Subject: Folding camera drone for our own brand

Hello,

We want to add a foldable GPS camera quadcopter to our range. It is for walkers and families who want pictures from the air and have never flown before. We plan on 50,000 a year.

Folded, it has to go into our belt case, which is 165 x 120 x 65 mm inside. It should unfold by hand, without tools, and stay unfolded in flight. Ready to fly it must weigh less than 250 g, so that it stays in the lightest class. It carries nothing but its own camera. We promise 15 minutes in the air on one charge.

The pilot must be able to turn the camera in flight from level to at least 70 degrees down, and the picture must not shake with the rotors. The craft should hold its place by GPS outdoors and also close to the floor indoors. It works with our existing handset at 2.4 GHz and sends live pictures to our app by 5.8 GHz Wi-Fi. Pictures go on a microSD card that the user can reach.

Beginners land badly. A landing that puts 5 N upward on any one foot must not break anything. They also leave the craft switched on on the ground while they set up the phone, so allow ten minutes of that at 40 °C. It flies in dry weather only.

Users will carry a spare battery. They must be able to change it in the field with bare hands and not be able to fit it upside down. It charges outside the craft from an ordinary USB-C lead at 5 V.

We are injection moulders of small consumer goods. Our toolroom builds plain two-plate moulds, and a side slide has to earn its place. Assembly is by hand with electric screwdrivers, so please keep gluing and fiddly adjustment low.

Regards,
Product manager

---

Two of the demands pull against each other. Fifteen minutes in the air wants large rotors, and the belt case wants a small parcel. I settle these first, because they fix where everything else goes.

**Rotors meant to fly for 15 minutes and still fit the case**

I take one lithium pouch cell, 10 x 30 x 73 mm, 3.7 V and 2,200 mAh. That is 8.14 Wh in 43 g. Two smaller cells in series would halve the current, but 5 V from USB cannot charge 8.4 V without a boost stage and balancing. One cell it is, with short, thick battery paths.

For 15 minutes, and a landing with a tenth still in the cell, the craft may draw 8.14 x 0.9 / 0.25 = 29.3 W at most. With propellers 128 mm across I estimate 24.2 W for the rotors in hover and 3 W for the electronics. 8.14 x 0.9 / 27.2 gives 16 minutes. A 60 mm cell of 1,800 mAh would save some 13 g of cell and plastic and 2.2 W in hover, but 6.66 x 0.9 / 25 gives 14.4 minutes, just short. Hover power goes up as the propeller gets smaller, so 100 mm propellers would need about 24.2 x 1.28 = 31 W. With the electronics that leaves under 13 minutes. I keep 128 mm and put the rotors 174 mm apart across and 152 mm along, which leaves 24 mm between front and rear discs. The rear discs pass the body's flank with 2.7 mm to spare.

A rigid 128 mm propeller does not fold away. On a folded front arm, laid lengthwise, it would stick out 27 mm past the tail and make the parcel 185 mm long. So each propeller has two blades on free pivots, 5.1 mm from the shaft. The spin flings them out, and they lie back along the arm for packing.

The arms have the same problem. With all four at one height, a front pod would fold onto the rear hinge: their centres come within 11.5 mm, and pod and hinge ring need 14.5. I put them on two levels instead. The front arms' undersides are at 34.2 mm and the rear ones' at 5.2 mm. The rear hub tops out at 29.0 mm and passes under the folded front arm with 5.2 mm to spare, though under the edge of the body's deck with only 1.0 mm. The hinge's end play can lift the hub by 0.12 x 67 / 8.2 = 1.0 mm, so the deck's edge needs a relief there before release. The front arms then need long legs and the rear ones only stubs. The rear arms fold first, through 109 degrees, and the front ones after them, through 121.

**Arms, hinges and a bad landing**

Each arm is a channel, open below, with 1.2 mm walls. A screwed cover closes it and carries the leg and a lamp. One cover fits both hands, so four arms need only two cover moulds.

The landing load acts 89 mm from the front hinge. The weakest section is at the root, where a window for the leads cuts one wall and part of the top. The moment there is 5 x 84 = 420 N·mm. Leaving out the cut wall, the section has about 59 mm⁴ and its far edge is 4.7 mm away, so the stress is 420 x 4.7 / 59 = 33 MPa. ABS yields not far above that, so the arms and covers are PC-ABS, at around 50 MPa. The shells stay ABS.

An arm's ring turns, greased, on a 5.4 mm post split between two shells, and a screw joins the halves. To keep the arm open I compare a locking button with a spring detent. The button adds pieces and a second hand movement. The detent is one stamped leaf of 301 stainless, dropped in from above, whose nose falls into a notch at each end of the swing. The notches lie 4 degrees past the stops, so the leaf keeps pushing the arm home with about 0.05 N·m. The motor's reaction is 0.0085 N·m at its peak.

**Drive**

A bought 1503 outrunner of 4,200 rpm/V turns each propeller directly. Hover needs about 4.5 mN·m at 6,800 rpm, and the motor is rated at 5 with a peak of 8.5. Full thrust is estimated at 0.95 N each, or 3.8 N together.

Two M2 screws per propeller run through cap and hub into the bell and carry the torque. They clamp the cap onto the hub's posts, not onto the blades, so the blades stay free. Hub and cap are glass-filled nylon. The blades are plain nylon, which bends before it breaks.

**A camera that tilts and does not shake**

The camera turns on one axis, from level to 80 degrees down. The servo is 13 mm long on that axis, and the cradle's cheeks are 7.5 mm thick at most, so it goes inside the camera case. A hollow trunnion on the other side lets the leads out. Even 12 g hung 10 mm off the axis asks only 1.2 mN·m, against the servo's rated 7.

Cradle and camera, some 12 g, hang on four silicone rings of about 0.13 N/mm each. Together that is 520 N/m, which puts the bounce near 33 Hz. I estimate the stiffest rocking at 53 Hz. The rotors shake at 113 Hz in hover. A loose T on the cradle's back, in a slot of the frame, catches it in a knock.

**The body, from the battery outward**

The frame is the middle shell, with a deck at 30 mm, the battery bay below it and the main board above. The pack slides in from the tail onto a 20 A blade plug soldered to the main board. A pocket in the frame takes the push. Two keels under the pack run through notches in the sill. Upside down, the pack is 16.2 mm high in a 14.95 mm bay and stops at the mouth. The case is flame-retardant PC-ABS and holds its own charger, protection and USB-C socket.

The video board sits low, beside the card slot, with the flow camera behind it. It gives off about 2 W. Two gap pads lead this into a 0.4 mm aluminium plate on the belly's floor, slotted so that the vents still breathe. The GPS patch sits under the nose's top skin, ahead of the battery plug. One Wi-Fi antenna lies across the nose and one lies along the belly. The handset's wire antenna stands on the main board.

Three motor wires and two lamp wires leave each arm beside its ring with a slack loop. The rear leads rise to the main board through walled ducts next to the pack, 1.7 mm wide, which just pass a 1.6 mm plug.

At 50,000 a year nearly every plastic piece is moulded. Only the frame, at the lids of the rear hinges, and the belly cover, at the card slot, need slides. The acrylic faceplate is laser-cut, the spreader and leaves are stamped, and the foam pads are die-cut.

**Putting it together**

The arms, belly, camera and battery are built as groups. The cradle is hung in the frame by pulling the damper tails through. The belly goes on with the rear arms in it, then come the front arms, main board, GPS, nose band and button. The top shell closes over the main board's plugs, and the propellers and battery go on last. For service, a driver reaches the rear shell screws through the belly once the battery is out.

**Check against the brief**

- Case: met. With the blades laid back it is 158 long, 106 wide and 58 mm high, against 165 x 120 x 65 mm inside.
- Under 250 g: met on paper. I estimate 206 g, to be weighed. My own budget was 170 g, so it ends up 36 g over that.
- 15 minutes: not shown yet, as the 8% in hand rests on my estimate of the hover power. 8.14 x 0.9 / 27.2 gives 16 minutes with a tenth still in the cell; hover power must be measured before the cell is ordered, as it may lie only 2 W above my estimate.
- Stays unfolded: met, 0.05 against 0.0085 N·m. Unfolds by hand: met, as 0.07 N·m frees an arm, about 1 N at its motor.
- Camera tilt: met, 80 degrees against 70. Steady picture: to be tested.
- Position hold, handset and Wi-Fi: sensors and antennas are fitted; to be tested in flight.
- 5 N on a foot: the arm holds at 33 of about 50 MPa; the ABS hinge posts, which take 5 x 89 = 445 N·mm, are still to be worked out and drop-tested.
- Ten minutes on the ground at 40 °C: to be tested. I expect the video board about 37 K above the air.
- Battery not upside down, USB-C and microSD: met, by the keels, a 5 V charger in the pack and a 14.4 mm slot for the 11 mm card. Drawing the pack out by hand: to be tested, as only 3 mm of it stands out of the tail.
- Moulds: two pieces have slides; the rest open straight.
- Little gluing: missed in part. The six lamp lenses and their boards are glued, and the pads, Wi-Fi antennas, spreader, faceplate, both camera modules, cell and thermistor are stuck down. Ribs inside the arms must clamp the four arm lenses and their boards as the covers are screwed on, which saves eight glued joints. The motor leads pass over these boards, so I have to work out where the ribs can press and what keeps the boards from sliding. A trial must show that they pinch no leads.

The weak spots stay open. Full thrust is only 3.8 / 2.02 = 1.9 times the weight and drops as the cell sags. The long pack draws the weight toward the tail, so the rear motors hover close to their rated 5 mN·m. Thrust on a low cell and the rear motors' heat must be measured before motors are ordered. The belly clears the floor by 3.2 mm, so long grass will touch it. I have to ask you whether it must start from grass; the case leaves 7 mm for longer legs.

I have not yet drawn the relief in the deck's edge and the clamping ribs into the model that follows. They must be drawn, and the trial passed, before its release.

design.py (build123d, millimetres) builds the pieces and their assembly, and ends with product, the parts list, where each made piece names the folder of its shop programs. Its other words: bodies: what moves as one, the first standing still; joins: how the copies of a body hold; joints: a tree, each at 0 in the pose drawn; stops: copies that meet at the end of a range; cables: drawn only; order: each copy with the way it comes from, and how far; show: about six seconds of the product at work; bends: pressed aside as the other moves; limbs: a latch, tab or flap that bends as part of its piece; yearly: how many are made in a year; spec: the ratings, loads, sizes and flows of such a product; drives: what moves each axis; tools: tool points with their payload; balances: it walks, flies, swims or balances. Part 1 of 3:

FILE: design.py
import math
from functools import cache

from build123d import *


# Folding GPS camera quadcopter. The nose points to -y; left is -x.
WALL = 1.2
THIN = 1.0  # walls of legs and cradle, and low ribs
DRAFT = 1.0
RIB_DRAFT, POST_DRAFT = 0.7, 1.4
GATE_ROOM = 0.4  # flats and a pocket for the stubs of gates
UP = (Align.CENTER, Align.CENTER, Align.MIN)

# Rotor pattern and arms. An arm is drawn along +x from its hinge, with its underside at z = 0.
ROTOR_X, ROTOR_Y = 87, 76
ARMS = {
    "front": dict(way=-1, length=77, sweep=39, z=34.2, top=7.2, root_top=6.6, wide=6.2, narrow=5.4, fold=121),
    "rear": dict(way=1, length=67, sweep=25.5, z=5.2, top=6.6, root_top=6.2, wide=5.8, narrow=5.4, fold=109),
}
ROOT_STEP, ROOT_SKEW = 14, 16  # the lower root that goes in under the shell
POD_R, POD_TOP, MOTOR_SEAT, SEAT_R = 9.5, 7.6, 6.4, 8
BEAK, BEAK_TOP = 10.8, 6.8  # the pod runs out to the leg
COVER_SCREW, LAMP_BACK = 18, 22  # from the hinge; from the motor
COVER_PLAY = 0.12
COVER_FLAT = POD_R - WALL - COVER_PLAY - GATE_ROOM  # takes the cover's gate, inside the pod's wall
# Leg sections (z, back, where the bevel starts, end, half width, half width of the end), from the motor's axis
LEGS = {
    "front": [(-34.2, 10.8, 13.2, 15.8, 5.2, 2.7), (4.8, 8.6, 13.0, 16.6, 5.9, 2.9)],
    "rear": [(-5.2, 9.4, 11.6, 13.4, 4.2, 2.2), (5.4, 8.2, 12.4, 15.0, 4.8, 2.6)],
}
LEG_BLEND = 4.5

# Fold hinge: a greased ring turns on a post, and the nose of a leaf spring drops into one of its two notches
RING_R, POST_D, POST_PLAY, POST_TOP = 5, 5.4, 0.16, 3
END_PLAY = 0.06
NOTCH_R, NOTCH_AT, NOTCH_RAMP = 2.1, 6.4, 0.55
PAST_CENTRE = 4  # each notch lies so far beyond its stop: the leaf, bent with 13 N, presses the arm home with 0.05 N m, and 0.07 N m lets it go
LEAF_L, LEAF_W, LEAF_T, LEAF_CORNER, LEAF_SPAN, LEAF_Z = 21, 5, 0.4, 0.5, 19, -0.7
NOSE_R, NOSE_ANGLE, NOSE_FLANK, NOSE_FREE = 1.6, 35, 0.5, 4.2  # inside radius; the free tip's distance from the axis
NOSE_H = (2 * NOSE_R + LEAF_T) * (1 - math.cos(math.radians(NOSE_ANGLE))) + NOSE_FLANK * math.sin(math.radians(NOSE_ANGLE))
LEAF_BACK, LEAF_TOP, LEAF_SEAT_TOP = -NOSE_FREE - NOSE_H - LEAF_T, LEAF_Z + LEAF_W, 6.8
LEAD_SLOT, LEAD_SLOT_X = (2.4, 7.2), -6.2  # under the motor; like the window at the root, it passes the motor's plug, 6.6 x 1.6

# Thread-forming screws: (diameter, pilot, clearance, counterbore)
SMALL, LARGE = (1.4, 1.1, 1.6, 3.0), (1.7, 1.35, 1.9, 3.6)

# Body. Plans are (x, y, corner radius), for the right half from nose to tail.
BELLY_Z, BELLY_SEAM, DECK_Z, SEAM = 3.2, 13, 30, 36.5
DECK_TOP = DECK_Z + WALL
BELLY_FLOOR = BELLY_Z + WALL
TAIL = [(20.7, 75, 5), (14, 80, 12), (0, 81.5, 60)]
PLAN = [(0, -73.6, 60), (17.8, -70, 6), (30.3, -57.5, 4), (32.3, -38, 120), (33, -17.5, 3), (21.1, 4.5, 14), *TAIL]
HULL_FRONT = -33.5
HULL = [(0, HULL_FRONT, 0), (17, HULL_FRONT, 2.5), (20.7, -30, 3), *TAIL]  # battery bay and belly
EAR = [(12, 32.6, 0), (33.2, 41.2, 5), (33.2, 60, 4), (14, 65, 0)]  # housing of a rear hinge
# Top skin: y, height of the spine, its crease (x, z), the shoulder's edge (x, z), depth of the flutes along the spine
TOP_ROWS = [
    (-76, 37.6, 18.4, 37.3, 26, 35.9, 0),
    (-70, 40.0, 18.4, 39.6, 27, 38.1, 0),
    (-62, 42.7, 18.3, 42.1, 29, 39.8, 0),
    (-52, 45.0, 18.2, 44.3, 31, 41.0, 0),
    (-38, 46.9, 18.1, 46.2, 32.3, 42.4, 0),
    (-26, 47.8, 17.9, 47.0, 32.7, 42.8, 0),
    (-16, 48.2, 17.7, 47.3, 31.9, 42.9, 0.1),
    (-5, 48.4, 17.6, 47.1, 26.2, 42.9, 0.5),
    (7, 48.5, 17.4, 46.8, 21.3, 42.9, 0.9),
    (22, 48.4, 17.1, 46.4, 20.9, 42.9, 1.2),
    (40, 48.0, 16.8, 46.4, 20.8, 42.8, 0.6),
    (69, 47.1, 16.4, 45.7, 20.7, 42.5, 0),
    (77, 45.9, 16.2, 44.4, 20.7, 41.6, 0),
    (84, 43.4, 16.1, 42.0, 20.7, 39.4, 0),
]
BUTTON_Y, BUTTON_D, BUTTON_TOP, BUTTON_TRAVEL = 10, 11, 48.7, 0.25
BUTTON_RIM = 0.45  # the shell's bevel round it
SWITCH_H, PLUNGER_TOP, PLUNGER_D, BUTTON_FLANGE = 3.5, 7, 3.5, 12.1  # above the main board
PANEL_L, PANEL_W, PANEL_D, GROOVE_W, GROOVE_DEPTH = 39, 8.9, 16.4, 0.5, 0.3
SHELL_SCREWS = [(24.5, -47), (15, 72.5)]
BELLY_SCREW = (14.5, -27.2)
SHELL_BOSS_Z = 33

# Nose band, seen from the front: (x, z, corner radius)
BAND = [(0, 31.8, 0), (10, 31.8, 1), (12.8, 33.2, 1), (16.6, 33.6, 0.6), (20, 31.3, 1.2), (28.7, 31.3, 0.6), (28.8, SEAM, 0), (28.7, 39.5, 0.6), (17, 39.35, 1.5), (13.6, 36.9, 1.2), (0, 36.9, 0)]
EYE_MOUTH = [(17.5, 34.7, 1), (20.6, 32.4, 1.2), (27.7, 32.35, 0.6), (27.6, 38.5, 0.6), (17.7, 38.2, 1.2)]
EYE = [(19.1, 34.2, 1), (21.2, 32.55, 1.2), (26.8, 32.5, 0.4), (26.7, 37.9, 0.4), (19.3, 37.6, 1.2)]
VENT_L, VENT_H, VENT_PITCH, VENT_ROWS = 2.0, 0.6, 3.06, [(35, 10), (33.3, 7)]
BAND_DEPTH, BAND_MIDDLE = 2.7, 15.5  # at the head lights; half width of the thinner middle
BAND_PARTING = BAND_DEPTH - 0.5
LENS_Z, LENS_ALONG = 34.9, 9.6

# Lamp board and its lenses
LAMP_L, LAMP_W, LAMP_T, LENS_T, ARM_LENS_T, LAMP_WINDOW, LAMP_WIRES = 11.6, 6, 0.8, 2.4, 2.6, (10, 3.6), -3.4

# Motor, size 1503
BELL_R, BELL_LOW, BELL_TOP, SHAFT_D, MOUNT_R, BASE_T = 9, 2.4, 9.4, 1.5, 6, 1.8
STATOR_R, STATOR_Z, STATOR_H, TUBE_R = 7.5, 3.2, 3, 2.5
MOTOR_SCREW_L = 3
BEARING_D, BEARING_W, BEARING_Z = 4, 2, (0.8, 4.4)  # 681X

# Propeller, from the top of the bell
PIVOT, HUB_SHOULDER, HUB_POST_TOP, HUB_TOP, HUB_POST_D = 5.1, 2.4, 5.7, 8, 3.8
BLADE_SCREW_D, BLADE_SCREW_L, BELL_THREAD = 2, 9, 2.1  # tapped bosses in the bell
EYE_D, EYE_H, CAP_SINK = 6.6, 3.1, 1
EYE_Z = (HUB_SHOULDER + HUB_POST_TOP) / 2
# Blade sections from its pivot: radius, leading edge (y, z), trailing edge (y, z), thickness
BLADE_ROWS = [
    (1.0, 2.7, 0.3, -2.7, -0.5, 1.9),
    (6, 4.0, 1.1, -4.4, -2.0, 1.6),
    (11, 6.2, 1.8, -6.5, -3.5, 1.3),
    (20, 6.7, 1.4, -9.0, -4.4, 1.1),
    (32, 6.1, 0.1, -8.6, -3.9, 1.0),
    (45, 5.3, -0.8, -6.3, -3.1, 0.9),
    (55, 4.5, -1.3, -4.4, -2.7, 0.8),
    (58.9, 4.1, -1.6, -2.0, -2.4, 0.8),
]
BLADE_CAMBER, BLADE_LAND = 0.06, 0.5
ROTOR_ANGLES = {("front", -1): -57.5, ("front", 1): 57.5, ("rear", -1): 60.5, ("rear", 1): -52}

# Camera, about its tilt axis
TILT_Y, TILT_Z, TILT_RANGE = -54, 20.6, 80
CASE_W, CASE_H, CASE_MID, CASE_FRONT, CASE_BACK, FRONT_WALL = 24.8, 17.4, -3.6, 13, 5, 1.7
FACE_W, FACE_H, FACE_T, FACE_CORNER, FACE_HOLE, LENS_X, LENS_D = 21.6, 14.5, 0.5, 0.8, 8.2, 4.1, 8
LENS_TOP = FRONT_WALL + 0.25
CASE_SCREWS = [(5.6, CASE_MID + 6), (5.6, CASE_MID - 6)]
TRUNNION_D, TRUNNION_END, SERVO_SHAFT, SERVO_FLATS = 5, 14.2, 3, 2.2
SERVO_L, SERVO_T, SERVO_H, SERVO_X = 13.4, 6.2, 13, -11
CHEEK_X, CRADLE_Z, CRADLE_TOP, CRADLE_LID_T = 12.8, 8.8, 26.6, 1.1
CRADLE = [(0, -40.5, 0), (CHEEK_X, -40.5, 0), (CHEEK_X, -62, 0), (16.7, -62, 0), (20.3, -54.5, 0), (20.3, -34.3, 2), (0, -34.3, 0)]
CRADLE_SCREW, DAMPERS = (6, -37.4), [(16.5, -53), (16.5, -42)]
DAMPER_NECK, DAMPER_HEAD, DAMPER_TAIL, DAMPER_TAILS = 2.6, 3.6, 1.6, (2.4, 3.6)  # tails below and above
DAMPER_GAP, DAMPER_RING, DAMPER_WALL, DAMPER_W, TURRET_D = 5.6, 5.2, 0.8, 1.6, 7
TURRET_Z = CRADLE_TOP + CRADLE_LID_T + DAMPER_GAP
KEEPER_Y, KEEPER_HALF, KEEPER_PLAY = -30.6, 2.8, 0.9  # a T on the cradle's back, free in a slot of the bay's wall
CAMERA_LEAD_X = 10

# Battery pack
PACK_FRONT, PACK_END, PACK_HALF, PACK_Z, PACK_TOP = -17, 84.5, 16.3, 15.2, 29.8
PACK_RIM = PACK_TOP - WALL
CELL_W, CELL_L, CELL_T, CELL_Y = 30, 73, 10, 39.5
CELL_TABS = (6, -0.6)
LATCH_ROOT, LATCH_W, LATCH_END, BARB_Y, BARB_H, BARB_PLAY = 69, 16, 85.5, 78, 1.3, 0.25  # 4 N on the tab free it
KEY_X, KEY_H = 7, 1.6  # two keels under the pack pass notches in the sill; upside down they stop at the deck
GRIP_RIBS, GRIP_H = (79, 81, 83), 0.6
PACK_BOARD, PACK_BOARD_Y, PACK_BOARD_Z = (29.6, 17), -7, 19
USB_W, USB_H, USB_MOUTH = 9.4, 3.7, PACK_HALF - 0.3  # opening for a USB-C receptacle, shell 8.94 x 3.26; a plug's body stops 0.45 from its mouth
CHARGE_LAMP, THERMISTOR_X, THERMISTOR_PADS = (12, -0.5), 9.3, (-0.9, 0.4)
THERMISTOR, THERMISTOR_Y = (25, 3.8, 0.5), 5.4  # across the cell's tab end, next to the charger
SOCKET_W, SOCKET_L, SOCKET_H, BLADE_PITCH = 11, 7, 5.5, 5

# Boards and sensors
BOARD_T = 1.0
MAIN_BOARD, MAIN_Y, MAIN_Z, MAIN_SCREWS = (30, 80), 9, 33.6, [(12.4, -3), (12.4, 23)]
MOTOR_SOCKET_X, LAMP_SOCKET_X, GPS_SOCKET, HEAD_SOCKET = 10.2, 3.2, (-5, -5.6), (11.6, 3.2)
LINK_SOCKET, WHIP = (0, -26.4), (0, 38.3)  # the link's socket is under the board
VIDEO_SOCKET, CAMERA_SOCKET_X, SERVO_SOCKET_X, FLOW_SOCKET_X, AERIAL_SOCKETS = (13, -21), 1.6, -8.3, 3, [(-9.2, 4.3), (-3.8, 4.3)]
PLUG_Y, PLUG_T, BARO = -20.2, 3.8, (0, 27)
VIDEO_BOARD, VIDEO_Y, VIDEO_Z, VIDEO_SCREWS = (36.6, 33), -7.5, 8, [(-14, -20.5), (14, -13.5), (-14, 5.5), (14, 5.5)]
VIDEO_CHIP, WIFI_X = (6.45, 0.4), -9  # camera processor and Wi-Fi module, from the middle of the video board
CARD_Y, CARD_SLOT, CARD_LIP = -7.5, (14.4, 1.9), 18.4  # for a microSD card, 15 x 11 x 1
FLOW_Y, FLOW_W, GPS_Y, GPS_W, PAD_T = 22, 9, -48, 18, 1
ANTENNA_D, ANTENNA_L, NOSE_ANTENNA_Y, BELLY_ANTENNA_Y = 2.4, 22, -64.5, 48
WHIP_D, WHIP_L, WHIP_RISE = 0.8, 31, 7  # a quarter wave at 2.4 GHz
RAIL_X, RAIL_FRONT, GUIDE_X = 11.5, 13, PACK_HALF + 0.2
DUCT_X, DUCT_Y, DUCT_SKIN, DUCT_WAIST = (17.9, 19.6), (43.5, 53), 21, 22  # leads of a rear arm, walled off from the pack; their plugs pass

# Cooling of the video board: two gap pads lead its heat into an aluminium plate on the belly's floor
BELLY_VENT_W, BELLY_VENT_L, BELLY_VENT_PITCH, BELLY_VENT_COUNT, BELLY_VENT_ROWS = 1.4, 12.5, 3.2, 7, 15
SPREADER_T, SPREADER_HOLE, SPREADER_HALF, SPREADER_END = 0.4, 3.9, 17.8, 34
SPREADER_SLOT_L = 6.5  # the outer end of each vent stays open
SPREADER_SLOTS = [((k - (BELLY_VENT_COUNT - 1) / 2) * BELLY_VENT_PITCH, VIDEO_Y + way * (BELLY_VENT_ROWS + BELLY_VENT_L - SPREADER_SLOT_L) / 2) for k in range(BELLY_VENT_COUNT) for way in (-1, 1)]
SPREADER = [
    (0, -30, 0), (11, -30, 1), (11, -23.8, 1), (SPREADER_HALF, -23.8, 1), (SPREADER_HALF, SPREADER_END, 1),
    (RAIL_X + 1, SPREADER_END, 1), (RAIL_X + 1, RAIL_FRONT - 0.6, 0.5), (RAIL_X - 1, RAIL_FRONT - 0.6, 0.5), (RAIL_X - 1, SPREADER_END, 1),  # round a battery rail
    (FLOW_W / 2 + 1.5, SPREADER_END, 1), (FLOW_W / 2 + 1.5, FLOW_Y - FLOW_W / 2 - 1.5, 0.5), (0, FLOW_Y - FLOW_W / 2 - 1.5, 0),  # round the flow camera's seat
]
WIFI_PAD, CHIP_PAD = (12, 12, 1), (10, 10, 4)  # free sizes: the video board squeezes them


# ---------------------------------------------------------------- forms shared by the mouldings


def both(half):
    """A whole outline from its right half, which starts and ends on the middle plane."""
    whole = half + [(-x, y, r) for x, y, r in half[-2:0:-1]]
    return [c for c in whole if c[0] or c[2]]


def pairs(places):
    return [(side * x, y) for x, y in places for side in (-1, 1)]


def outline(corners, inset=0):
    """A face through anticlockwise corners (x, y, radius), its sides moved in by inset: one size, or one for each side."""
    count = len(corners)
    moved = inset if isinstance(inset, (list, tuple)) else [inset] * count
    points = [Vector(x, y) for x, y, _ in corners]
    ways = [(points[(k + 1) % count] - points[k]).normalized() for k in range(count)]
    ends, edges = [], []
    for k, (point, (_, _, radius)) in enumerate(zip(points, corners)):
        a, b = ways[k - 1], ways[k]
        sine = a.cross(b).Z
        turn = math.atan2(sine, a.dot(b))
        point = point + (b * moved[k - 1] - a * moved[k]) / sine
        radius = radius and max(radius - math.copysign(1, turn) * min(moved[k - 1], moved[k]), 0.3)
        run = radius * abs(math.tan(turn / 2))
        ends.append((point - a * run, point + (b - a).normalized() * radius * (1 / math.cos(turn / 2) - 1), point + b * run))
    for (first, middle, last), after in zip(ends, ends[1:] + ends[:1]):
        if (first - last).length > 1e-6:
            edges.append(Edge.make_three_point_arc(first, middle, last))
        edges.append(Edge.make_line(last, after[0]))
    return Face(Wire(edges))


def oblong(x0, x1, y0, y1, radius=0):
    return [(x0, y0, radius), (x1, y0, radius), (x1, y1, radius), (x0, y1, radius)]


def tub(corners, *levels):
    """A drafted body: the outline at each (height, inset)."""
    return Solid.make_loft([outline(corners, inset).outer_wire().moved(Pos(0, 0, z)) for z, inset in levels], ruled=True)


def lean(height, angle=DRAFT):
    return abs(height) * math.tan(math.radians(angle))


def rib(x0, x1, y0, y1, root, tip):
    """A drafted block with these sizes at its tip."""
    return tub(oblong(*sorted((x0, x1)), *sorted((y0, y1))), (root, -lean(tip - root, RIB_DRAFT)), (tip, 0))


def boss(x, y, d, root, tip, draft=RIB_DRAFT):
    """A drafted post, or the core pin of a hole, with this diameter at its tip; short ones go without draft."""
    if abs(tip - root) <= 3:
        return bore(x, y, d, root, tip)
    return Solid.make_cone(d / 2 + lean(tip - root, draft), d / 2, abs(tip - root), Plane((x, y, root), z_dir=(0, 0, tip - root)))


def bore(x, y, d, z0, z1):
    return Solid.make_cylinder(d / 2, abs(z1 - z0), Plane((x, y, min(z0, z1))))


def block(x0, x1, y0, y1, z0, z1):
    return Solid.make_box(abs(x1 - x0), abs(y1 - y0), abs(z1 - z0), Plane((min(x0, x1), min(y0, y1), min(z0, z1))))


def mirrored(*solids):
    """The solids and their twins across the middle plane."""
    return [*solids, *(s.mirror(Plane.YZ) for s in solids)]


def faired(rows, count):
    """Rows at even steps of their first size, on curves that pass through the given ones without overshoot."""
    rates = [[(v - u) / (b[0] - a[0]) for u, v in zip(a, b)] for a, b in zip(rows, rows[1:])]
    slopes = [rates[0], *([2 * p * q / (p + q) if p * q > 0 else 0 for p, q in zip(a, b)] for a, b in zip(rates, rates[1:])), rates[-1]]
    out = []
    for i in range(count):
        s = rows[0][0] + (rows[-1][0] - rows[0][0]) * i / (count - 1)
        k = max(j for j in range(len(rows) - 1) if rows[j][0] <= s)
        h = rows[k + 1][0] - rows[k][0]
        t = (s - rows[k][0]) / h
        out.append([(1 + 2 * t) * (1 - t) ** 2 * a + t * (1 - t) ** 2 * h * p + t * t * (3 - 2 * t) * b + t * t * (t - 1) * h * q for a, b, p, q in zip(rows[k], rows[k + 1], slopes[k], slopes[k + 1])])
    return out


# ---------------------------------------------------------------- where the arms are


def fold_way(kind, side):
    """1 if this arm folds anticlockwise, seen from above."""
    return -ARMS[kind]["way"] * side


def arm_place(kind, side):
    arm = ARMS[kind]
    angle = 90 - side * (90 - arm["way"] * arm["sweep"])
    return Pos(side * ROTOR_X, arm["way"] * ROTOR_Y, arm["z"]) * Rot(0, 0, angle) * Pos(-arm["length"], 0, 0)


def hinge_place(kind, side):
    """On the hinge, with x half way through the arm's swing."""
    return arm_place(kind, side) * Rot(0, 0, fold_way(kind, side) * ARMS[kind]["fold"] / 2)


def pod_place(kind, side):
    return arm_place(kind, side) * Pos(ARMS[kind]["length"], 0, 0)


def hinge_xy(kind):
    return tuple(arm_place(kind, 1).position)[:2]


def swing_room(kind, root, tip):
    """What the right arm sweeps between its stops, cut into a wall from the height root to the height tip."""
    arm = ARMS[kind]
    edge = [(0, RING_R + 0.3), (1.5, RING_R + 0.2), (ROOT_STEP, arm["wide"] + 0.03), (36, arm["wide"] - 0.2)]
    turned = [Vector(u, v).rotate(Axis.Z, arm["fold"] / 2) for u, v in edge]
    corners = [(p.X, -p.Y, 0) for p in turned] + [(45, 0, 0)] + [(p.X, p.Y, 0) for p in turned[::-1]]
    return tub(corners, (root - arm["z"], -lean(tip - root)), (tip - arm["z"], 0)).moved(hinge_place(kind, 1))


def hinge_foot(kind, floor):
    """The lower post of the right hinge with its thrust collar, the two seats of the leaf spring, and the guards that carry the leads over it."""
    low, back, face = floor - 0.3 - ARMS[kind]["z"], LEAF_BACK, LEAF_BACK + LEAF_T
    end, span, wired = LEAF_L / 2 + 0.18, LEAF_SPAN / 2, fold_way(kind, 1)
    parts = [boss(0, 0, 7.8, low, -END_PLAY), bore(0, 0, POST_D, -0.2, POST_TOP)]
    for way in (-1, 1):
        seat = [(back - 1.5, span, 0), (back - 0.08, span, 0), (back - 0.08, end, 0), (back + 2, end, 0), (back + 2, end + 1.1, 0), (back - 2.2, end + 1.1, 0), (back - 2.2, end, 0), (back - 1.5, end, 0)]
        parts.append(tub([(x, way * y, r) for x, y, r in seat][::way], (low, -lean(LEAF_SEAT_TOP - low, 0.6)), (LEAF_SEAT_TOP, 0)))
        parts.append(rib(back - 1, back + 1, way * (span - 0.8), way * (end + 0.5), low, LEAF_Z))
    parts.append(rib(face + 0.15, face + 1.25, -wired * (span - 2.2), -wired * (span - 1), low, LEAF_Z + 3))
    parts += [rib(x, x + 1.1, wired * 5.6, wired * y, low, LEAF_TOP + 0.6) for x, y in ((face + 0.15, span - 0.2), (back - 1.9, span + 0.5))]
    return [p.moved(hinge_place(kind, 1)) for p in parts]


def hinge_bore(kind, under):
    """The way of the pivot screw up the right post."""
    x, y = hinge_xy(kind)
    z = ARMS[kind]["z"] + POST_TOP
    return [boss(x, y, LARGE[3], under - 1, z - WALL), bore(x, y, LARGE[2], z - 2, z + 0.01)]


def hinge_head(kind, roof):
    """The upper post of the right hinge with its three thrust ribs, and the finger that keeps the leaf spring down."""
    arm = ARMS[kind]
    high, back = roof - arm["z"], LEAF_BACK + LEAF_T / 2
    parts = [boss(0, 0, POST_D - 0.15, high, POST_TOP, POST_DRAFT)]
    parts += [rib(2, 4.3, -0.5, 0.5, high, arm["root_top"] + END_PLAY).rotate(Axis.Z, a) for a in (60, 180, 300)]
    parts.append(rib(back - 1.2, back + 1, -fold_way(kind, 1) * 5.4, -fold_way(kind, 1) * 6.5, high, LEAF_TOP + 0.15))
    return [p.moved(hinge_place(kind, 1)) for p in parts]


# ---------------------------------------------------------------- skin of the body


def sides(wall, nose, eye, flank):
    """Insets for the sides of PLAN: across the nose, under the head lights, and the rest."""
    half = [nose, eye] + [flank] * (len(PLAN) - 3)
    return [wall + v for v in half + half[::-1]]


@cache
def roof(wall=0.0):
    """The top skin, wider than the body: a crowned, fluted spine, a crease and a shoulder on each side."""
    wires = []
    for y, spine, crease_x, crease_z, edge_x, edge_z, flute in faired(TOP_ROWS, 37):
        crease_x, edge_x = crease_x - 0.3 * wall, edge_x - 0.75 * wall
        crown = [Vector(crease_x * t, y, spine - wall - (spine - crease_z - flute) * t * t - flute * step) for t, step in zip((0, 0.2, 0.4, 0.58, 0.72, 0.82, 0.91, 1), (0, 0, 0, 0, 0.08, 0.6, 0.95, 1))]
        broad, drop = edge_x - crease_x, crease_z - edge_z
        flat = min(max((broad - 4) / 8, 0), 1)
        falls = [a + (b - a) * flat for a, b in zip((0, 0.17, 0.38, 0.65, 1), (0, 0.37, 0.6, 0.77, 1))]
        shoulder = [Vector(crease_x + broad * k / 4, y, crease_z - wall - drop * fall) for k, fall in enumerate(falls)]
        shoulder.append(shoulder[-1] + (shoulder[-1] - shoulder[-2]) * 1.2 - Vector(0, 0, 0.8))
        foot = Vector(shoulder[-1].X + 4, y, 20)
        flip = lambda points: [Vector(-p.X, p.Y, p.Z) for p in points]
        curves = [flip(shoulder)[::-1], flip(crown)[:0:-1] + crown, shoulder]
        lines = [shoulder[-1], foot, *flip([foot, shoulder[-1]])]
        wires.append(Wire([*(Edge.make_spline(c, parameters=list(range(len(c)))) for c in curves), *(Edge.make_line(a, b) for a, b in zip(lines, lines[1:]))]))
    return Solid.make_loft(wires)


@cache
def top_body(wall=0.0):
    """The top shell as a solid, or the room inside a wall."""
    walls = tub(both(PLAN), (SEAM, sides(wall, 0, 0, 0)), (SEAM + 5, sides(wall, 2.2, 0.5, 0.12)), (50, sides(wall, 2.6, 0.8, 0.35)))
    return (walls & roof(wall)).solid()


@cache
def deck_body(wall=0.0):
    """The tray between deck and seam, bevelled under the nose."""
    chin = [] if wall else [(DECK_Z, sides(0, 1.3, 1.2, 0.2))]
    return tub(both(PLAN), *chin, (DECK_Z + (wall or 1.4), sides(wall, 0.2, 0.2, 0.15)), (SEAM, sides(wall, 0, 0, 0)))


def bay_body(wall=0.0):
    return tub(both(HULL), (BELLY_SEAM, 0.6 + wall), (DECK_Z, 0.42 + 1.3 * wall))


def belly_body(wall=0.0):
    levels = (BELLY_Z + wall, 1.8 + wall * 0.4), (BELLY_Z + 1 + wall * 0.45, 0.85 + wall), (BELLY_SEAM, 0.6 + wall)
    if wall > 0.9:
        levels = (BELLY_Z + wall, 0.85 + wall), (BELLY_SEAM, 0.6 + wall)
    return tub(both(HULL), *levels).fuse(*mirrored(tub(EAR, *levels))).clean()


def from_front(corners, inset=0):
    """An outline in x and z, drawn through the nose with draft."""
    return tub(corners, (55, inset), (78, inset + lean(23, RIB_DRAFT))).moved(Plane.XZ.location)


def behind_nose(depth):
    """All that lies further than this behind the three front faces of the body."""
    (ax, ay, _), (bx, by, _) = PLAN[1:3]
    return tub(both([*PLAN[:2], (ax + 4 * (bx - ax), ay + 4 * (by - ay), 0), (0, 0, 0.1)]), (0, depth), (70, depth))


def eye_place(side):
    """On the back of the band behind a head light: x along it, z into the body."""
    a, b = Vector(PLAN[1][:2]), Vector(PLAN[2][:2])
    along = (b - a).normalized()
    inward = Vector(-along.Y, along.X)
    at = a + along * LENS_ALONG + inward * BAND_DEPTH
    return Plane((side * at.X, at.Y, LENS_Z), x_dir=(along.X, side * along.Y, 0), z_dir=(side * inward.X, inward.Y, 0)).location


def band_gate_xy():
    """On the band's parting, under the right head light."""
    return tuple((eye_place(1) * Pos(0, 0, BAND_PARTING - BAND_DEPTH)).position)[:2]


# ---------------------------------------------------------------- body


def top_notches():
    """Openings in the top shell's rim: for the front arms, and for the nose band."""
    arm = ARMS["front"]
    x, y = hinge_xy("front")
    root = swing_room("front", SEAM - 1, arm["z"] + arm["root_top"] + 0.2)
    beam = (swing_room("front", SEAM - 1, arm["z"] + arm["top"] + 0.2) & block(15, 45, y + 9, 20, SEAM - 2, 50)).solid()
    return [*mirrored(root.fuse(beam).clean()), from_front(both(BAND), -0.05)]


def button_rim():
    r = BUTTON_D / 2
    return Solid.make_cone(r, r + 0.2 + 3 * BUTTON_RIM, 1, Plane((0, BUTTON_Y, BUTTON_TOP - 0.8)))


@cache
def make_top_shell():
    hinge = hinge_xy("front")
    with BuildPart() as shell:
        add(top_body())
        add(top_body(WALL), mode=Mode.SUBTRACT)
        add(top_notches(), mode=Mode.SUBTRACT)
        posts = mirrored(*hinge_head("front", 50)) + [boss(x, y, 3.6, 50, SHELL_BOSS_Z, POST_DRAFT) for x, y in pairs(SHELL_SCREWS)]
        add(posts[0].fuse(*posts[1:]) & roof(WALL / 2))
        for place, depth in zip(SHELL_SCREWS, (7.5, 10.5)):  # cored to the wall
            add([boss(x, y, LARGE[1] - lean(2 * depth - 5, 0.6), SHELL_BOSS_Z, SHELL_BOSS_Z + depth, 0.6) for x, y in pairs([place])], mode=Mode.SUBTRACT)
        post = ARMS["front"]["z"] + POST_TOP
        add([bore(x, y, LARGE[1], post, post + 5.4) for x, y in pairs([hinge])], mode=Mode.SUBTRACT)
        with BuildSketch(Plane.XY.offset(45)) as groove:  # outline of the panel round the button
            with Locations((0, BUTTON_Y)):
                SlotOverall(PANEL_L, PANEL_W, rotation=90)
                Circle(PANEL_D / 2)
                SlotOverall(PANEL_L - 2 * GROOVE_W, PANEL_W - 2 * GROOVE_W, rotation=90, mode=Mode.SUBTRACT)
                Circle(PANEL_D / 2 - GROOVE_W, mode=Mode.SUBTRACT)
        add(extrude(groove.sketch, amount=6, mode=Mode.PRIVATE) - roof(GROOVE_DEPTH), mode=Mode.SUBTRACT)
        add(bore(0, BUTTON_Y, BUTTON_D + 0.4, 45, 50), mode=Mode.SUBTRACT)
        add(button_rim(), mode=Mode.SUBTRACT)
    return shell.part


def deck_notches():
    """Openings in the frame's upper rim."""
    return [*mirrored(swing_room("front", SEAM + 1, ARMS["front"]["z"] - 0.3)), from_front(both(BAND), -0.05)]


def bay_notches():
    """Openings in the frame's lower rim: the bevelled mouth of the battery bay, the way of the camera's leads, and the slot of the cradle's keeper."""
    mouth, slot = PACK_HALF + 0.25, WALL / 2 + KEEPER_PLAY
    bevel = block(-mouth, mouth, 73, 85, DECK_Z, DECK_Z + 0.6) - tub(both(PLAN), (DECK_Z, 1.2), (DECK_Z + 0.6, 0.1))
    return [rib(-mouth, mouth, 71, 85, BELLY_SEAM - 1, DECK_Z), bevel, rib(CAMERA_LEAD_X - 2, CAMERA_LEAD_X + 2, HULL_FRONT - 1, HULL_FRONT + 2.5, BELLY_SEAM - 1, BELLY_SEAM + 3.5), rib(-slot, slot, HULL_FRONT - 1, HULL_FRONT + 2.5, BELLY_SEAM - 1, CRADLE_TOP + KEEPER_PLAY)]


def duct_walls():
    """Round the right lead duct: a partition with a ramp toward the tail, and a low pad on the flank."""
    (y0, y1), draft = DUCT_Y, lean(DECK_Z - BELLY_SEAM, 0.55)
    partition = [(GUIDE_X, y0 - WALL, 0.5), (19.6, y0 - WALL, 0), (19.6, y1 + 1.4, 0), (GUIDE_X + 0.8, y1 + 1.4, 0.5), (GUIDE_X, y1 - 0.2, 2)]
    pad = [(19.6, y0 - 4, 0), (DUCT_SKIN, y0 - 0.5, 0), (DUCT_SKIN, y1 + 0.5, 0), (19.6, y1 + 4, 0)]
    return [tub(partition, (BELLY_SEAM, draft), (DECK_Z + 0.3, 0)), tub(pad, (BELLY_SEAM + 0.5, 0), (SEAM, 0))]


def duct_way(mouth):
    """The half of the right duct between its waist and this height."""
    return tub(oblong(*DUCT_X, *DUCT_Y, 0.7), (mouth, -lean(mouth - DUCT_WAIST, 0.52)), (DUCT_WAIST, 0))


def plug_seat():
    """The room of the battery plug in its pocket, and the slit that its blades come down."""
    half, deep = SOCKET_W / 2 + 0.03, PLUG_T / 2 + 0.03
    return [rib(-half, half, PLUG_Y - deep, PLUG_Y + deep, DECK_TOP, SOCKET_Z), rib(-3.5, 3.5, PLUG_Y, PACK_FRONT + 5.6, DECK_TOP, SOCKET_Z)]


def turret_room(x, y):
    return boss(x, y, TURRET_D, DECK_Z, TURRET_Z)


def frame_counterbores():
    return [*mirrored(hinge_bore("front", DECK_Z)[0]), *(boss(x, y, LARGE[3], DECK_Z - 1, SHELL_BOSS_Z - WALL) for x, y in pairs(SHELL_SCREWS))]


@cache
def make_frame():
    """The middle shell: a deck with the boards and front hinges above it, and the battery bay below."""
    low = DECK_TOP - 0.3
    with BuildPart() as frame:
        add(deck_body())
        add(deck_body(WALL), mode=Mode.SUBTRACT)
        add(deck_notches(), mode=Mode.SUBTRACT)
        add(bay_body() - bay_body(WALL))
        ear = tub(EAR, (BELLY_SEAM, 0.6), (BELLY_SEAM + 3, 0.7)).split(Plane((33, 0, BELLY_SEAM + 1.4), z_dir=(lean(1, 2), 0, 1)), Keep.BOTTOM)
        add(mirrored(ear - bay_body(WALL / 2)))  # lids of the rear hinges
        add(bay_notches(), mode=Mode.SUBTRACT)
        add(mirrored(*hinge_foot("front", DECK_TOP), *hinge_head("rear", BELLY_SEAM + 0.5)))
        add([boss(x, y, 5.6, low, SHELL_BOSS_Z) for x, y in pairs(SHELL_SCREWS)])
        add([boss(x, y, 3.4, low, MAIN_Z) for x, y in pairs(MAIN_SCREWS)])
        add([rib(-5, 5, y - WALL / 2, y + WALL / 2, low, MAIN_Z) for y in (BUTTON_Y, 46)] + mirrored(rib(9, 12, -25.6, -25.6 + WALL, low, MAIN_Z)))  # back the board under button and sockets
        add([boss(x, y, 3.8, DECK_Z + 0.3, BELLY_SEAM) for x, y in pairs([BELLY_SCREW])])
        add(mirrored(rib(GUIDE_X + 0.05, GUIDE_X + 0.05 + WALL, PACK_FRONT, DUCT_Y[0] - 0.5, DECK_Z + 0.3, DECK_Z - 3), *duct_walls()))  # guide the battery from its mouth on
        pocket, ahead = SOCKET_W / 2 + WALL, PLUG_Y - PLUG_T / 2 - WALL
        add(rib(-pocket, pocket, ahead, PACK_FRONT - 0.2, DECK_Z + 0.3, SOCKET_Z))  # takes the push and pull on the battery plug, and stops the pack
        add(mirrored(rib(pocket - 0.15 - WALL, pocket - 0.15, HULL_FRONT + 1.2, ahead + 0.5, DECK_Z + 0.3, SOCKET_Z + 2)))  # tie it to the bay's wall
        add([boss(x, y, TURRET_D + 2.2, low, TURRET_Z + WALL) for x, y in pairs(DAMPERS)])
        add(mirrored(*(rib(19.35 - WALL, 19.35, y - 2, y + 2, low, SEAM + 1.5) for y in (14, 32))))  # tabs that line up the top shell
        add(mirrored(*(rib(18.6, 20, y - WALL / 2, y + WALL / 2, low, SEAM - 0.5) for y in (14, 32))))
        add(mirrored(rib(11.4, 11.4 + WALL, -69.2, -67.2, low, DECK_TOP + 2.4)))  # hold the nose band forward
        add([rib(-8, 8, NOSE_ANTENNA_Y + s * (ANTENNA_D / 2 + 0.05), NOSE_ANTENNA_Y + s * (ANTENNA_D / 2 + 0.05 + WALL), low, DECK_TOP + 1.6) for s in (-1, 1)])
        add(frame_counterbores(), mode=Mode.SUBTRACT)
        add(bore(*band_gate_xy(), 2, DECK_TOP - GATE_ROOM, SEAM), mode=Mode.SUBTRACT)  # takes the stub of the nose band's gate
        add([*plug_seat(), *(turret_room(x, y) for x, y in pairs(DAMPERS))], mode=Mode.SUBTRACT)
        add(mirrored(duct_way(BELLY_SEAM), duct_way(SEAM + 1)), mode=Mode.SUBTRACT)
        add(mirrored(hinge_bore("front", DECK_Z)[1]), mode=Mode.SUBTRACT)
        post = ARMS["rear"]["z"] + POST_TOP
        holes = [(SHELL_SCREWS, LARGE[2], DECK_Z, SEAM), (MAIN_SCREWS, SMALL[1], DECK_Z, SEAM), (DAMPERS, DAMPER_NECK, TURRET_Z, TURRET_Z + WALL), ([BELLY_SCREW], LARGE[1], BELLY_SEAM, BELLY_SEAM + 5.6), ([hinge_xy("rear")], LARGE[1], post, post + 5.4)]
        add([bore(x, y, d, z0, z1) for places, d, z0, z1 in holes for x, y in pairs(places)], mode=Mode.SUBTRACT)
        add([Solid.make_cone(DAMPER_NECK / 2 + 0.25, DAMPER_NECK / 2, 0.25, Plane((x, y, TURRET_Z))) for x, y in pairs(DAMPERS)], mode=Mode.SUBTRACT)
        add([boss(x, y, 1.8, DECK_TOP + 0.1, BELLY_SEAM + 8) for x, y in pairs([BELLY_SCREW])], mode=Mode.SUBTRACT)
        with BuildSketch(Plane.XY.offset(DECK_Z)):
            with Locations((0, LINK_SOCKET[1] - 0.9)):
                RectangleRounded(10.4, 7.2, 1)  # link plug and antenna lead
            with Locations((0, BARB_Y + BARB_PLAY - 2)):
                Rectangle(LATCH_W, 4)  # catch of the battery
        extrude(amount=WALL, mode=Mode.SUBTRACT)
    return frame.part


def belly_notches():
    return mirrored((swing_room("rear", BELLY_SEAM + 1, ARMS["rear"]["z"] - 0.3) & block(20.5, 40, 30, 62, 0, 20)).solid())


def belly_counterbores():
    return [*mirrored(hinge_bore("rear", BELLY_Z)[0]), *(boss(x, y, LARGE[3], BELLY_Z - 1, BELLY_SEAM - WALL) for x, y in pairs([BELLY_SCREW]))]


def card_slot(reach=24):
    """Flared, so that a fingernail can push the card; inside it is no higher than the socket."""
    slot = oblong(CARD_Y - CARD_SLOT[0] / 2, CARD_Y + CARD_SLOT[0] / 2, -CARD_SLOT[1] / 2, CARD_SLOT[1] / 2, 0.5)
    return tub(slot, (-reach, -1.3), (-20.2, -1.3), (-19.2, 0), (-18, 0)).moved(Pos(0, 0, VIDEO_Z + BOARD_T - 0.2 + CARD_SLOT[1] / 2) * Plane.YZ.location)


@cache
def make_belly_cover():
    """Closes the bay, carries the rear hinges, the video board and the flow camera"""
    low = BELLY_FLOOR - 0.3
    with BuildPart() as belly:
        add(belly_body())
        add(belly_body(WALL), mode=Mode.SUBTRACT)
        add(belly_notches(), mode=Mode.SUBTRACT)
        sill = tub(both(HULL), (BELLY_SEAM, 0.6), (PACK_Z - 0.65, 0.63), (PACK_Z - 0.15, 1.2)) - tub(both(HULL), (BELLY_SEAM, 0.6 + WALL), (PACK_Z, 0.55 + WALL))
        add(sill & block(-PACK_HALF, PACK_HALF, 68, 85, BELLY_SEAM, PACK_Z))  # under the battery's mouth
        add(mirrored(rib(KEY_X - 1.3, KEY_X + 1.3, 73, 85, PACK_Z + 1, BELLY_SEAM)), mode=Mode.SUBTRACT)
        add(mirrored(rib(GUIDE_X + 0.1, GUIDE_X + 0.1 + THIN, DUCT_Y[0] + 1, DUCT_Y[1] + 3.5, low, BELLY_SEAM - 0.1)))  # from the guard behind the leaf on: keeps the slack of a rear arm's leads in the hinge's housing
        add(rib(-19.3, -CARD_LIP - 0.09, CARD_Y - 9, CARD_Y + 9, low, VIDEO_Z + 4))  # brings the card's slot up to its socket
        add(mirrored(*(p & belly_body(WALL / 2) if k > 1 else p for k, p in enumerate(hinge_foot("rear", BELLY_FLOOR)))))
        add([boss(x, y, 5.5, low, BELLY_SEAM) for x, y in pairs([BELLY_SCREW])])
        add([boss(x, y, 3.4, low, VIDEO_Z) for x, y in VIDEO_SCREWS])
        add(mirrored(rib(RAIL_X - 0.45, RAIL_X + 0.45, RAIL_FRONT, 76, low, PACK_Z - 0.1)))  # battery rails
        add(mirrored(rib(ANTENNA_D / 2 + 0.05, ANTENNA_D / 2 + 0.05 + WALL, BELLY_ANTENNA_Y - 8, BELLY_ANTENNA_Y + 8, low, BELLY_FLOOR + 1.6)))
        with BuildSketch(Plane.XY.offset(BELLY_FLOOR)):  # seat of the flow camera
            with Locations((0, FLOW_Y)):
                Rectangle(FLOW_W + 2.2, FLOW_W + 2.2)
                Rectangle(FLOW_W + 0.2, FLOW_W + 0.2, mode=Mode.SUBTRACT)
        extrude(amount=2)
        add(belly_counterbores(), mode=Mode.SUBTRACT)
        add([*mirrored(hinge_bore("rear", BELLY_Z)[1]), *(bore(x, y, LARGE[2], BELLY_SEAM - 2, BELLY_SEAM) for x, y in pairs([BELLY_SCREW]))], mode=Mode.SUBTRACT)
        add([bore(x, y, SMALL[1], VIDEO_Z - 3.5, VIDEO_Z) for x, y in VIDEO_SCREWS], mode=Mode.SUBTRACT)
        with BuildSketch(Plane.XY.offset(BELLY_Z)):
            with Locations((0, VIDEO_Y)), GridLocations(BELLY_VENT_PITCH, BELLY_VENT_ROWS, BELLY_VENT_COUNT, 2):
                Rectangle(BELLY_VENT_W, BELLY_VENT_L)  # vents
            with Locations((0, FLOW_Y)):
                Circle(2.7)
            with Locations(*pairs(SHELL_SCREWS[1:])):
                Circle(2)  # a driver reaches the top shell's rear screws once the battery is out
        extrude(amount=WALL, mode=Mode.SUBTRACT)
        add(card_slot(), mode=Mode.SUBTRACT)
    return belly.part


def eye_opening():
    """The funnel of the right head light."""
    on = lambda corners, depth: [(x, PLAN[1][1] + (x - PLAN[1][0]) * slope + depth * math.hypot(1, slope), z) for x, z, _ in corners]
    slope = (PLAN[2][1] - PLAN[1][1]) / (PLAN[2][0] - PLAN[1][0])
    wires = []
    for corners, depth in ((EYE_MOUTH, -0.2), (EYE, BAND_DEPTH + 0.05)):
        origin = Vector(on([(0, 0, 0)], depth)[0])
        plane = Plane(origin, x_dir=(1, slope, 0), z_dir=(slope, -1, 0))
        wires.append((plane * outline([(x * math.hypot(1, slope), z, r) for x, z, r in corners])).outer_wire())
    return Solid.make_loft(wires, ruled=True)


@cache
def make_nose_band():
    with BuildPart() as band:
        add(deck_body())
        add(top_body())
        add(from_front(both(BAND)), mode=Mode.INTERSECT)
        add(behind_nose(BAND_DEPTH), mode=Mode.SUBTRACT)
        add(behind_nose(1.5) & block(-BAND_MIDDLE, BAND_MIDDLE, -80, -60, DECK_Z, 45), mode=Mode.SUBTRACT)
        flange = (behind_nose(1.5) - behind_nose(BAND_DEPTH)) & block(BAND_MIDDLE, 21, -80, -54, DECK_TOP + 0.25, 34.2)  # lies behind the frame's rim
        add(mirrored(flange))
        add(mirrored(eye_opening()), mode=Mode.SUBTRACT)
        with BuildSketch(Plane.XZ.offset(66)):
            for z, count in VENT_ROWS:
                with Locations((0, z)), GridLocations(VENT_PITCH, 1, count, 1):
                    Rectangle(VENT_L, VENT_H)
        extrude(amount=10, mode=Mode.SUBTRACT)
    return band.part


def lamp_recess(top):
    return rib(-4.4, 4.4, -1.5, 1.5, top + 0.1, top - THIN)


def make_head_lens():
    with BuildPart() as lens:
        with BuildSketch():
            RectangleRounded(LAMP_L + 0.4, LAMP_W + 1, 0.8)
        extrude(amount=LENS_T, taper=DRAFT)
        add(lamp_recess(LENS_T), mode=Mode.SUBTRACT)
    return lens.part


def make_arm_lens():
    with BuildPart() as lens:
        with BuildSketch():
            SlotOverall(LAMP_WINDOW[0] - 0.1, LAMP_WINDOW[1] - 0.1)
        extrude(amount=WALL)
        with BuildSketch(Plane.XY.offset(WALL)):
            RectangleRounded(LAMP_L + 0.4, LAMP_W, 0.8)
        extrude(amount=ARM_LENS_T - WALL)
        add(lamp_recess(ARM_LENS_T), mode=Mode.SUBTRACT)
    return lens.part


def make_power_button():
    """From the top of the main board: a dished cap whose hollow stem stands on the switch's plunger; its flange keeps it in the shell."""
    top, r = BUTTON_TOP - MAIN_Z - BOARD_T, BUTTON_D / 2
    flange, mouth = BUTTON_FLANGE, PLUNGER_TOP - 2
    with BuildPart() as button:
        with BuildSketch(Plane.XZ):
            with BuildLine():
                RadiusArc((0, top - 0.55), (r - 1.1, top), -18)
                Polyline((r - 1.1, top), (r - 0.25, top), (r, top - 0.25), (r, flange), (r + 1, flange), (r + 1, flange - THIN), (r - 1.2, flange - THIN), (r - 1.25, flange - 0.1), (2.95, flange - 0.1), (2.8, mouth), (PLUNGER_D / 2 + 0.4, mouth), (PLUNGER_D / 2 + 0.1, mouth + 0.3), (PLUNGER_D / 2 + 0.1, PLUNGER_TOP), (1.3, PLUNGER_TOP), (1.2, flange - 0.1), (0, flange - 0.1), (0, top - 0.55))
            make_face()
        revolve(axis=Axis.Z)
    return button.part


# ---------------------------------------------------------------- arms


def beam_plan(kind):
    arm = ARMS[kind]
    half = [(1, RING_R + 0.08, 0), (ROOT_STEP, arm["wide"], 0), (arm["length"] - 5, arm["narrow"], 0)]
    return [(x, -y, r) for x, y, r in half] + half[::-1]


def pod_plan(kind, end=BEAK):
    """Round under the motor, and running out to the width of the leg."""
    wide = LEGS[kind][1][4] + 0.3
    slope = math.atan2(wide, BEAK) + math.acos(POD_R / math.hypot(BEAK, wide))
    at = lambda x: (POD_R - x * math.cos(slope)) / math.sin(slope)
    return [(-POD_R, -at(-POD_R), POD_R - 0.01), (end, -at(end), 0), (end, at(end), 0), (-POD_R, at(-POD_R), POD_R - 0.01)]


def arm_room(kind, wall, low, beam_top, pod_top):
    """The wire channel and the room under the motor, closed toward the leg."""
    beam = tub(beam_plan(kind), (low, wall), (beam_top, wall + lean(beam_top - low)))
    pod = tub(pod_plan(kind), (low, wall), (pod_top, wall + lean(pod_top - low)))
    return beam.fuse(pod.moved(Pos(ARMS[kind]["length"], 0, 0))).clean() - boss(0, 0, 2 * RING_R + 2 * (wall - WALL), beam_top + 1, low - 1)


def cover_screws(kind):
    return [COVER_SCREW, ARMS[kind]["length"]]


def wire_window(kind, way):
    """Where the leads leave the root, on the side that folds against the body."""
    top = ARMS[kind]["root_top"]
    return rib(4.6, ROOT_STEP - 2, way * 2.6, way * 8, top + 2, top - 2.5)


def detent_notch(top):
    """Along +x from the hinge; its ramp leads the leaf's nose in from above."""
    levels = (-0.1, NOTCH_AT + 0.03), (LEAF_TOP + 0.1, NOTCH_AT - 0.03), (top + 0.1, NOTCH_AT - NOTCH_RAMP)
    return Solid.make_loft([Wire.make_circle(NOTCH_R, Plane((x, 0, z))) for z, x in levels], ruled=True)

@cache
def arm(kind):
    """The arm that folds anticlockwise."""
    size = ARMS[kind]
    length, top, root_top = size["length"], size["top"], size["root_top"]
    with BuildPart() as beam:
        add(tub(beam_plan(kind), (0, 0), (top - 0.4, lean(top)), (top, 0.5)))
        with BuildSketch(Plane(Pos(ROOT_STEP + 0.3, 0, 0) * Rot(0, 0, ROOT_SKEW) * Rot(90, 0, 0))):  # the root steps down
            Polygon((-20, root_top), (-0.6, root_top), (0.6, top + 0.1), (-20, top + 0.1), align=None)
        extrude(amount=12, both=True, mode=Mode.SUBTRACT)
        add(Solid.make_cone(RING_R, RING_R - lean(root_top, RIB_DRAFT), root_top))
        with Locations((length, 0)):
            add(tub(pod_plan(kind), (0, 0), (BEAK_TOP - 0.4, lean(BEAK_TOP)), (BEAK_TOP, 0.6)))
            add(boss(0, 0, 2 * POD_R - 0.7, BEAK_TOP - 1, POD_TOP))
            add(Solid.make_cone(BEAK + 0.6, POD_R - 0.6, POD_TOP - BEAK_TOP + 0.1, Plane.XY.offset(BEAK_TOP - 0.1)) & tub(pod_plan(kind), (BEAK_TOP - 0.2, 0.7), (POD_TOP + 0.1, 0.8)))  # blends the motor's rim into the beak
            add(boss(0, 0, 2 * SEAT_R, POD_TOP + 1, MOTOR_SEAT), mode=Mode.SUBTRACT)
        add(arm_room(kind, WALL, 0, root_top - WALL, MOTOR_SEAT - WALL), mode=Mode.SUBTRACT)
        add([boss(x, 0, 3.2, MOTOR_SEAT - 0.5, 2) for x in cover_screws(kind)])
        add([bore(x, 0, SMALL[1], 2, 5.7) for x in cover_screws(kind)], mode=Mode.SUBTRACT)
        with BuildSketch(Plane.XY.offset(MOTOR_SEAT)):
            with Locations((length, 0)):
                with PolarLocations(MOUNT_R, 3):
                    Circle(0.9)
                with Locations((LEAD_SLOT_X, 0)):
                    RectangleRounded(*LEAD_SLOT, 0.8)
        extrude(amount=-WALL, mode=Mode.SUBTRACT)
        add(wire_window(kind, 1), mode=Mode.SUBTRACT)
        for way in (-1, 1):  # folded and open
            add(detent_notch(root_top).rotate(Axis.Z, 180 + way * (size["fold"] / 2 + PAST_CENTRE)), mode=Mode.SUBTRACT)
        r = (POST_D + POST_PLAY) / 2
        with BuildSketch(Plane.XZ):
            Polygon((0, 0), (r + 0.3, 0), (r, 0.3), (r, root_top - 0.3), (r + 0.3, root_top), (0, root_top), align=None)
        revolve(axis=Axis.Z, mode=Mode.SUBTRACT)
    return beam.part


def other_hand(part):
    with BuildPart() as twin:
        add(part)
        mirror(about=Plane.XZ, mode=Mode.REPLACE)
    return twin.part


def make_front_arm_right():
    return arm("front")


def make_front_arm_left():
    return other_hand(arm("front"))


def make_rear_arm_left():
    return arm("rear")


def make_rear_arm_right():
    return other_hand(arm("rear"))


def leg_body(kind, wall=0.0):
    """The six-sided leg, from the motor's axis."""
    (z0, *foot), (z1, *head) = LEGS[kind]
    wires = []
    for z in (z0 + wall, z1):
        back, bevel, end, wide, tip = (a + (b - a) * (z - z0) / (z1 - z0) for a, b in zip(foot, head))
        half = [(back, wide, 0), (bevel, wide, 0.5 + wall), (end, tip, 0.5 + wall)]
        wires.append(outline([(x, -y, r) for x, y, r in half] + half[::-1], wall).outer_wire().moved(Pos(0, 0, z)))
    return Solid.make_loft(wires, ruled=True)


def cover_counterbores(kind):
    return [boss(x, 0, SMALL[3], -1, WALL) for x in cover_screws(kind)]


@cache
def arm_cover(kind):
    """Closes the wire channel from below and carries the leg and the lamp."""
    length = ARMS[kind]["length"]
    (z0, foot_back, *_, foot_wide, _), (z1, head_back, *_, head_wide, _) = LEGS[kind]
    back = lambda z: foot_back + (head_back - foot_back) * (z - z0) / (z1 - z0)
    wide = foot_wide + (head_wide - foot_wide) * (-LEG_BLEND - z0) / (z1 - z0)
    with BuildPart() as cover:
        with Locations((length, 0)):
            add(leg_body(kind))
            add(block(0, BEAK + 0.1, -9, 9, 0, 9), mode=Mode.SUBTRACT)  # the pod sits here
        with BuildSketch(Plane.XZ):  # blend from the leg into the plate
            with BuildLine():
                x = length + back(-LEG_BLEND)
                RadiusArc((x - LEG_BLEND, 0), (x + 0.05, -LEG_BLEND), LEG_BLEND + 0.2)
                Polyline((x + 0.05, -LEG_BLEND), (x + 0.6, -LEG_BLEND), (x + 0.6, 0), (x - LEG_BLEND, 0))
            make_face()
        extrude(amount=wide - 0.02, both=True)
        add(arm_room(kind, WALL + COVER_PLAY, 0, WALL, WALL))
        split(bisect_by=Plane.XZ.offset(-COVER_FLAT))
        add([boss(x, 0, 4.8, 0.5, 2) for x in cover_screws(kind)])
        add([rib(length - 7.2, length + 9, s * 2.2, s * 3.1, 0.5, MOTOR_SEAT - WALL - 0.1) for s in (-1, 1)])  # carry a knock on the leg into the pod
        with Locations((length, 0)):
            add(leg_body(kind, THIN), mode=Mode.SUBTRACT)
        add([*cover_counterbores(kind), *(bore(x, 0, SMALL[2], 1, 2) for x in cover_screws(kind))], mode=Mode.SUBTRACT)
        with BuildSketch():
            with Locations((length - LAMP_BACK, 0)):
                SlotOverall(*LAMP_WINDOW)
        extrude(amount=WALL, mode=Mode.SUBTRACT)
    return cover.part


def make_front_leg():
    return arm_cover("front")


def make_rear_foot():
    return arm_cover("rear")


def make_detent_spring():
    """As it comes from the tool: a straight leaf with a round nose across its middle. Its ends rock freely on their seats; between the notches it is bent 0.72 mm, to 930 MPa."""
    middle = NOSE_R + LEAF_T / 2
    with BuildPart() as leaf:
        with BuildSketch(Plane.YZ):
            with BuildLine():
                crown = JernArc((0, NOSE_H + LEAF_T / 2), (1, 0), middle, -NOSE_ANGLE)
                flank = PolarLine(crown @ 1, NOSE_FLANK, -NOSE_ANGLE)
                foot = JernArc(flank @ 1, flank % 1, middle, NOSE_ANGLE)
                Line(foot @ 1, (LEAF_L / 2, LEAF_T / 2))
                mirror(about=Plane.YZ)
            trace(line_width=LEAF_T)
        extrude(amount=LEAF_W / 2, both=True)
        fillet([e for e in leaf.edges().filter_by(Axis.Z) if abs(e.center().Y) > LEAF_SPAN / 2], LEAF_CORNER)
    return leaf.part


# ---------------------------------------------------------------- propellers


def blade_curve(row, lift):
    """Points across a section, from the trailing edge; lift is 1 on top, -1 underneath and 0 on the camber line."""
    x, lead_y, lead_z, trail_y, trail_z, thick = row
    points = []
    for t, arch, full in zip((0, 0.25, 0.5, 0.75, 0.9, 1), (0, 0.66, 0.98, 0.84, 0.44, 0), (0, 0.55, 0.92, 1, 0.7, 0)):
        z = trail_z + (lead_z - trail_z) * t + BLADE_CAMBER * (lead_y - trail_y) * arch
        points.append(Vector(x, trail_y + (lead_y - trail_y) * t, z + lift * (BLADE_LAND + (thick - BLADE_LAND) * full) / 2))
    return points


def blade_spline(points):
    return Edge.make_spline(points, parameters=[0, 0.25, 0.5, 0.75, 0.9, 1])


def blade_sections():
    return faired(BLADE_ROWS, 24)


@cache
def make_blade_a():
    """Turns anticlockwise, seen from above."""
    sections = []
    for row in blade_sections():
        over, under = blade_curve(row, 1), blade_curve(row, -1)
        sections.append(Face(Wire([blade_spline(over), Edge.make_line(over[-1], under[-1]), blade_spline(under), Edge.make_line(under[0], over[0])])))
    r = HUB_POST_D / 2 + 0.075
    with BuildPart() as blade:
        loft(sections)
        Cylinder(EYE_D / 2, EYE_H)
        split(bisect_by=Plane.YZ.offset(GATE_ROOM - EYE_D / 2))  # the gate's stub passes the hub
        with BuildSketch(Plane.XZ):
            Polygon((0, -EYE_H / 2), (r + 0.2, -EYE_H / 2), (r, 0.2 - EYE_H / 2), (r, EYE_H / 2), (0, EYE_H / 2), align=None)
        revolve(axis=Axis.Z, mode=Mode.SUBTRACT)
    return blade.part


def make_blade_b():
    return other_hand(make_blade_a())


def make_propeller_hub():
    """Centred by the shaft; the blade screws go down its two posts into the bell."""
    with BuildPart() as hub:
        with BuildSketch():
            Rectangle(2 * PIVOT, 2.4)
        extrude(amount=HUB_SHOULDER - 0.2)
        with Locations((PIVOT, 0), (-PIVOT, 0)):
            Cylinder(2.5, HUB_SHOULDER, align=UP)
            add(bore(0, 0, HUB_POST_D, HUB_SHOULDER, HUB_POST_TOP + 0.3))
            add(bore(0, 0, BLADE_SCREW_D + 0.1, 0, HUB_TOP), mode=Mode.SUBTRACT)
        add(boss(0, 0, 3.2, 0, HUB_POST_TOP - 0.1))
        r = SHAFT_D / 2 + 0.025
        with BuildSketch(Plane.XZ):
            Polygon((0, 0), (r + 0.3, 0), (r, 0.3), (r, HUB_TOP), (0, HUB_TOP), align=None)
        revolve(axis=Axis.Z, mode=Mode.SUBTRACT)
    return hub.part


def make_propeller_cap():
    """From its underside: keeps both blades on their posts."""
    high = HUB_TOP - HUB_POST_TOP
    with BuildPart() as cap:
        with BuildSketch():
            Rectangle(2 * PIVOT, 5.6)
        extrude(amount=high - 0.4)
        with Locations((PIVOT, 0, 0), (-PIVOT, 0, 0)):
            Cylinder(3.4, high, align=UP)
        chamfer(cap.edges().group_by(Axis.Z)[-1], 0.25)
        with Locations((PIVOT, 0, high), (-PIVOT, 0, high)):
            CounterBoreHole(BLADE_SCREW_D / 2 + 0.1, 2.55, CAP_SINK)
        add([bore(s * PIVOT, 0, HUB_POST_D + 0.1, 0, 0.3) for s in (-1, 1)] + [bore(0, 0, 1.6, 0, high)], mode=Mode.SUBTRACT)
    return cap.part


# ---------------------------------------------------------------- camera

CASE = oblong(-CASE_W / 2, CASE_W / 2, CASE_MID - CASE_H / 2, CASE_MID + CASE_H / 2, 1.8)
FORWARD = Plane.XZ.location  # turns what is drawn along z to point ahead


def case_body(way, wall=0.0):
    """The front (1) or back (-1) half of the camera, or the room in it."""
    deep = CASE_FRONT if way > 0 else CASE_BACK
    if wall:
        deep -= wall * (FRONT_WALL / WALL if way > 0 else 1)
        return tub(CASE, (0, wall), (way * (deep - 0.3), wall + lean(deep, RIB_DRAFT)), (way * deep, wall + 0.45)).moved(FORWARD)
    return tub(CASE, (0, 0), (way * (deep - 0.8), lean(deep, RIB_DRAFT)), (way * deep, 0.95)).moved(FORWARD)


def along_x(d, x0, x1):
    return Solid.make_cylinder(d / 2, x1 - x0, Plane.YZ.offset(x0))


def case_bores():
    return [along_x(TRUNNION_D - 2 * THIN, CASE_W / 2 - 1.7, 20), along_x(SERVO_SHAFT + 0.3, -20, 1.7 - CASE_W / 2)]


def case_half(way):
    """With half of the hollow trunnion on the right, and half of the servo's hole on the left."""
    with BuildPart() as half:
        add(case_body(way))
        add(along_x(TRUNNION_D, CASE_W / 2 - 0.5, TRUNNION_END) & block(0, 20, 0, -way * 5, -5, 5))
        add(case_body(way, WALL), mode=Mode.SUBTRACT)
        add(case_bores(), mode=Mode.SUBTRACT)
    return half.part
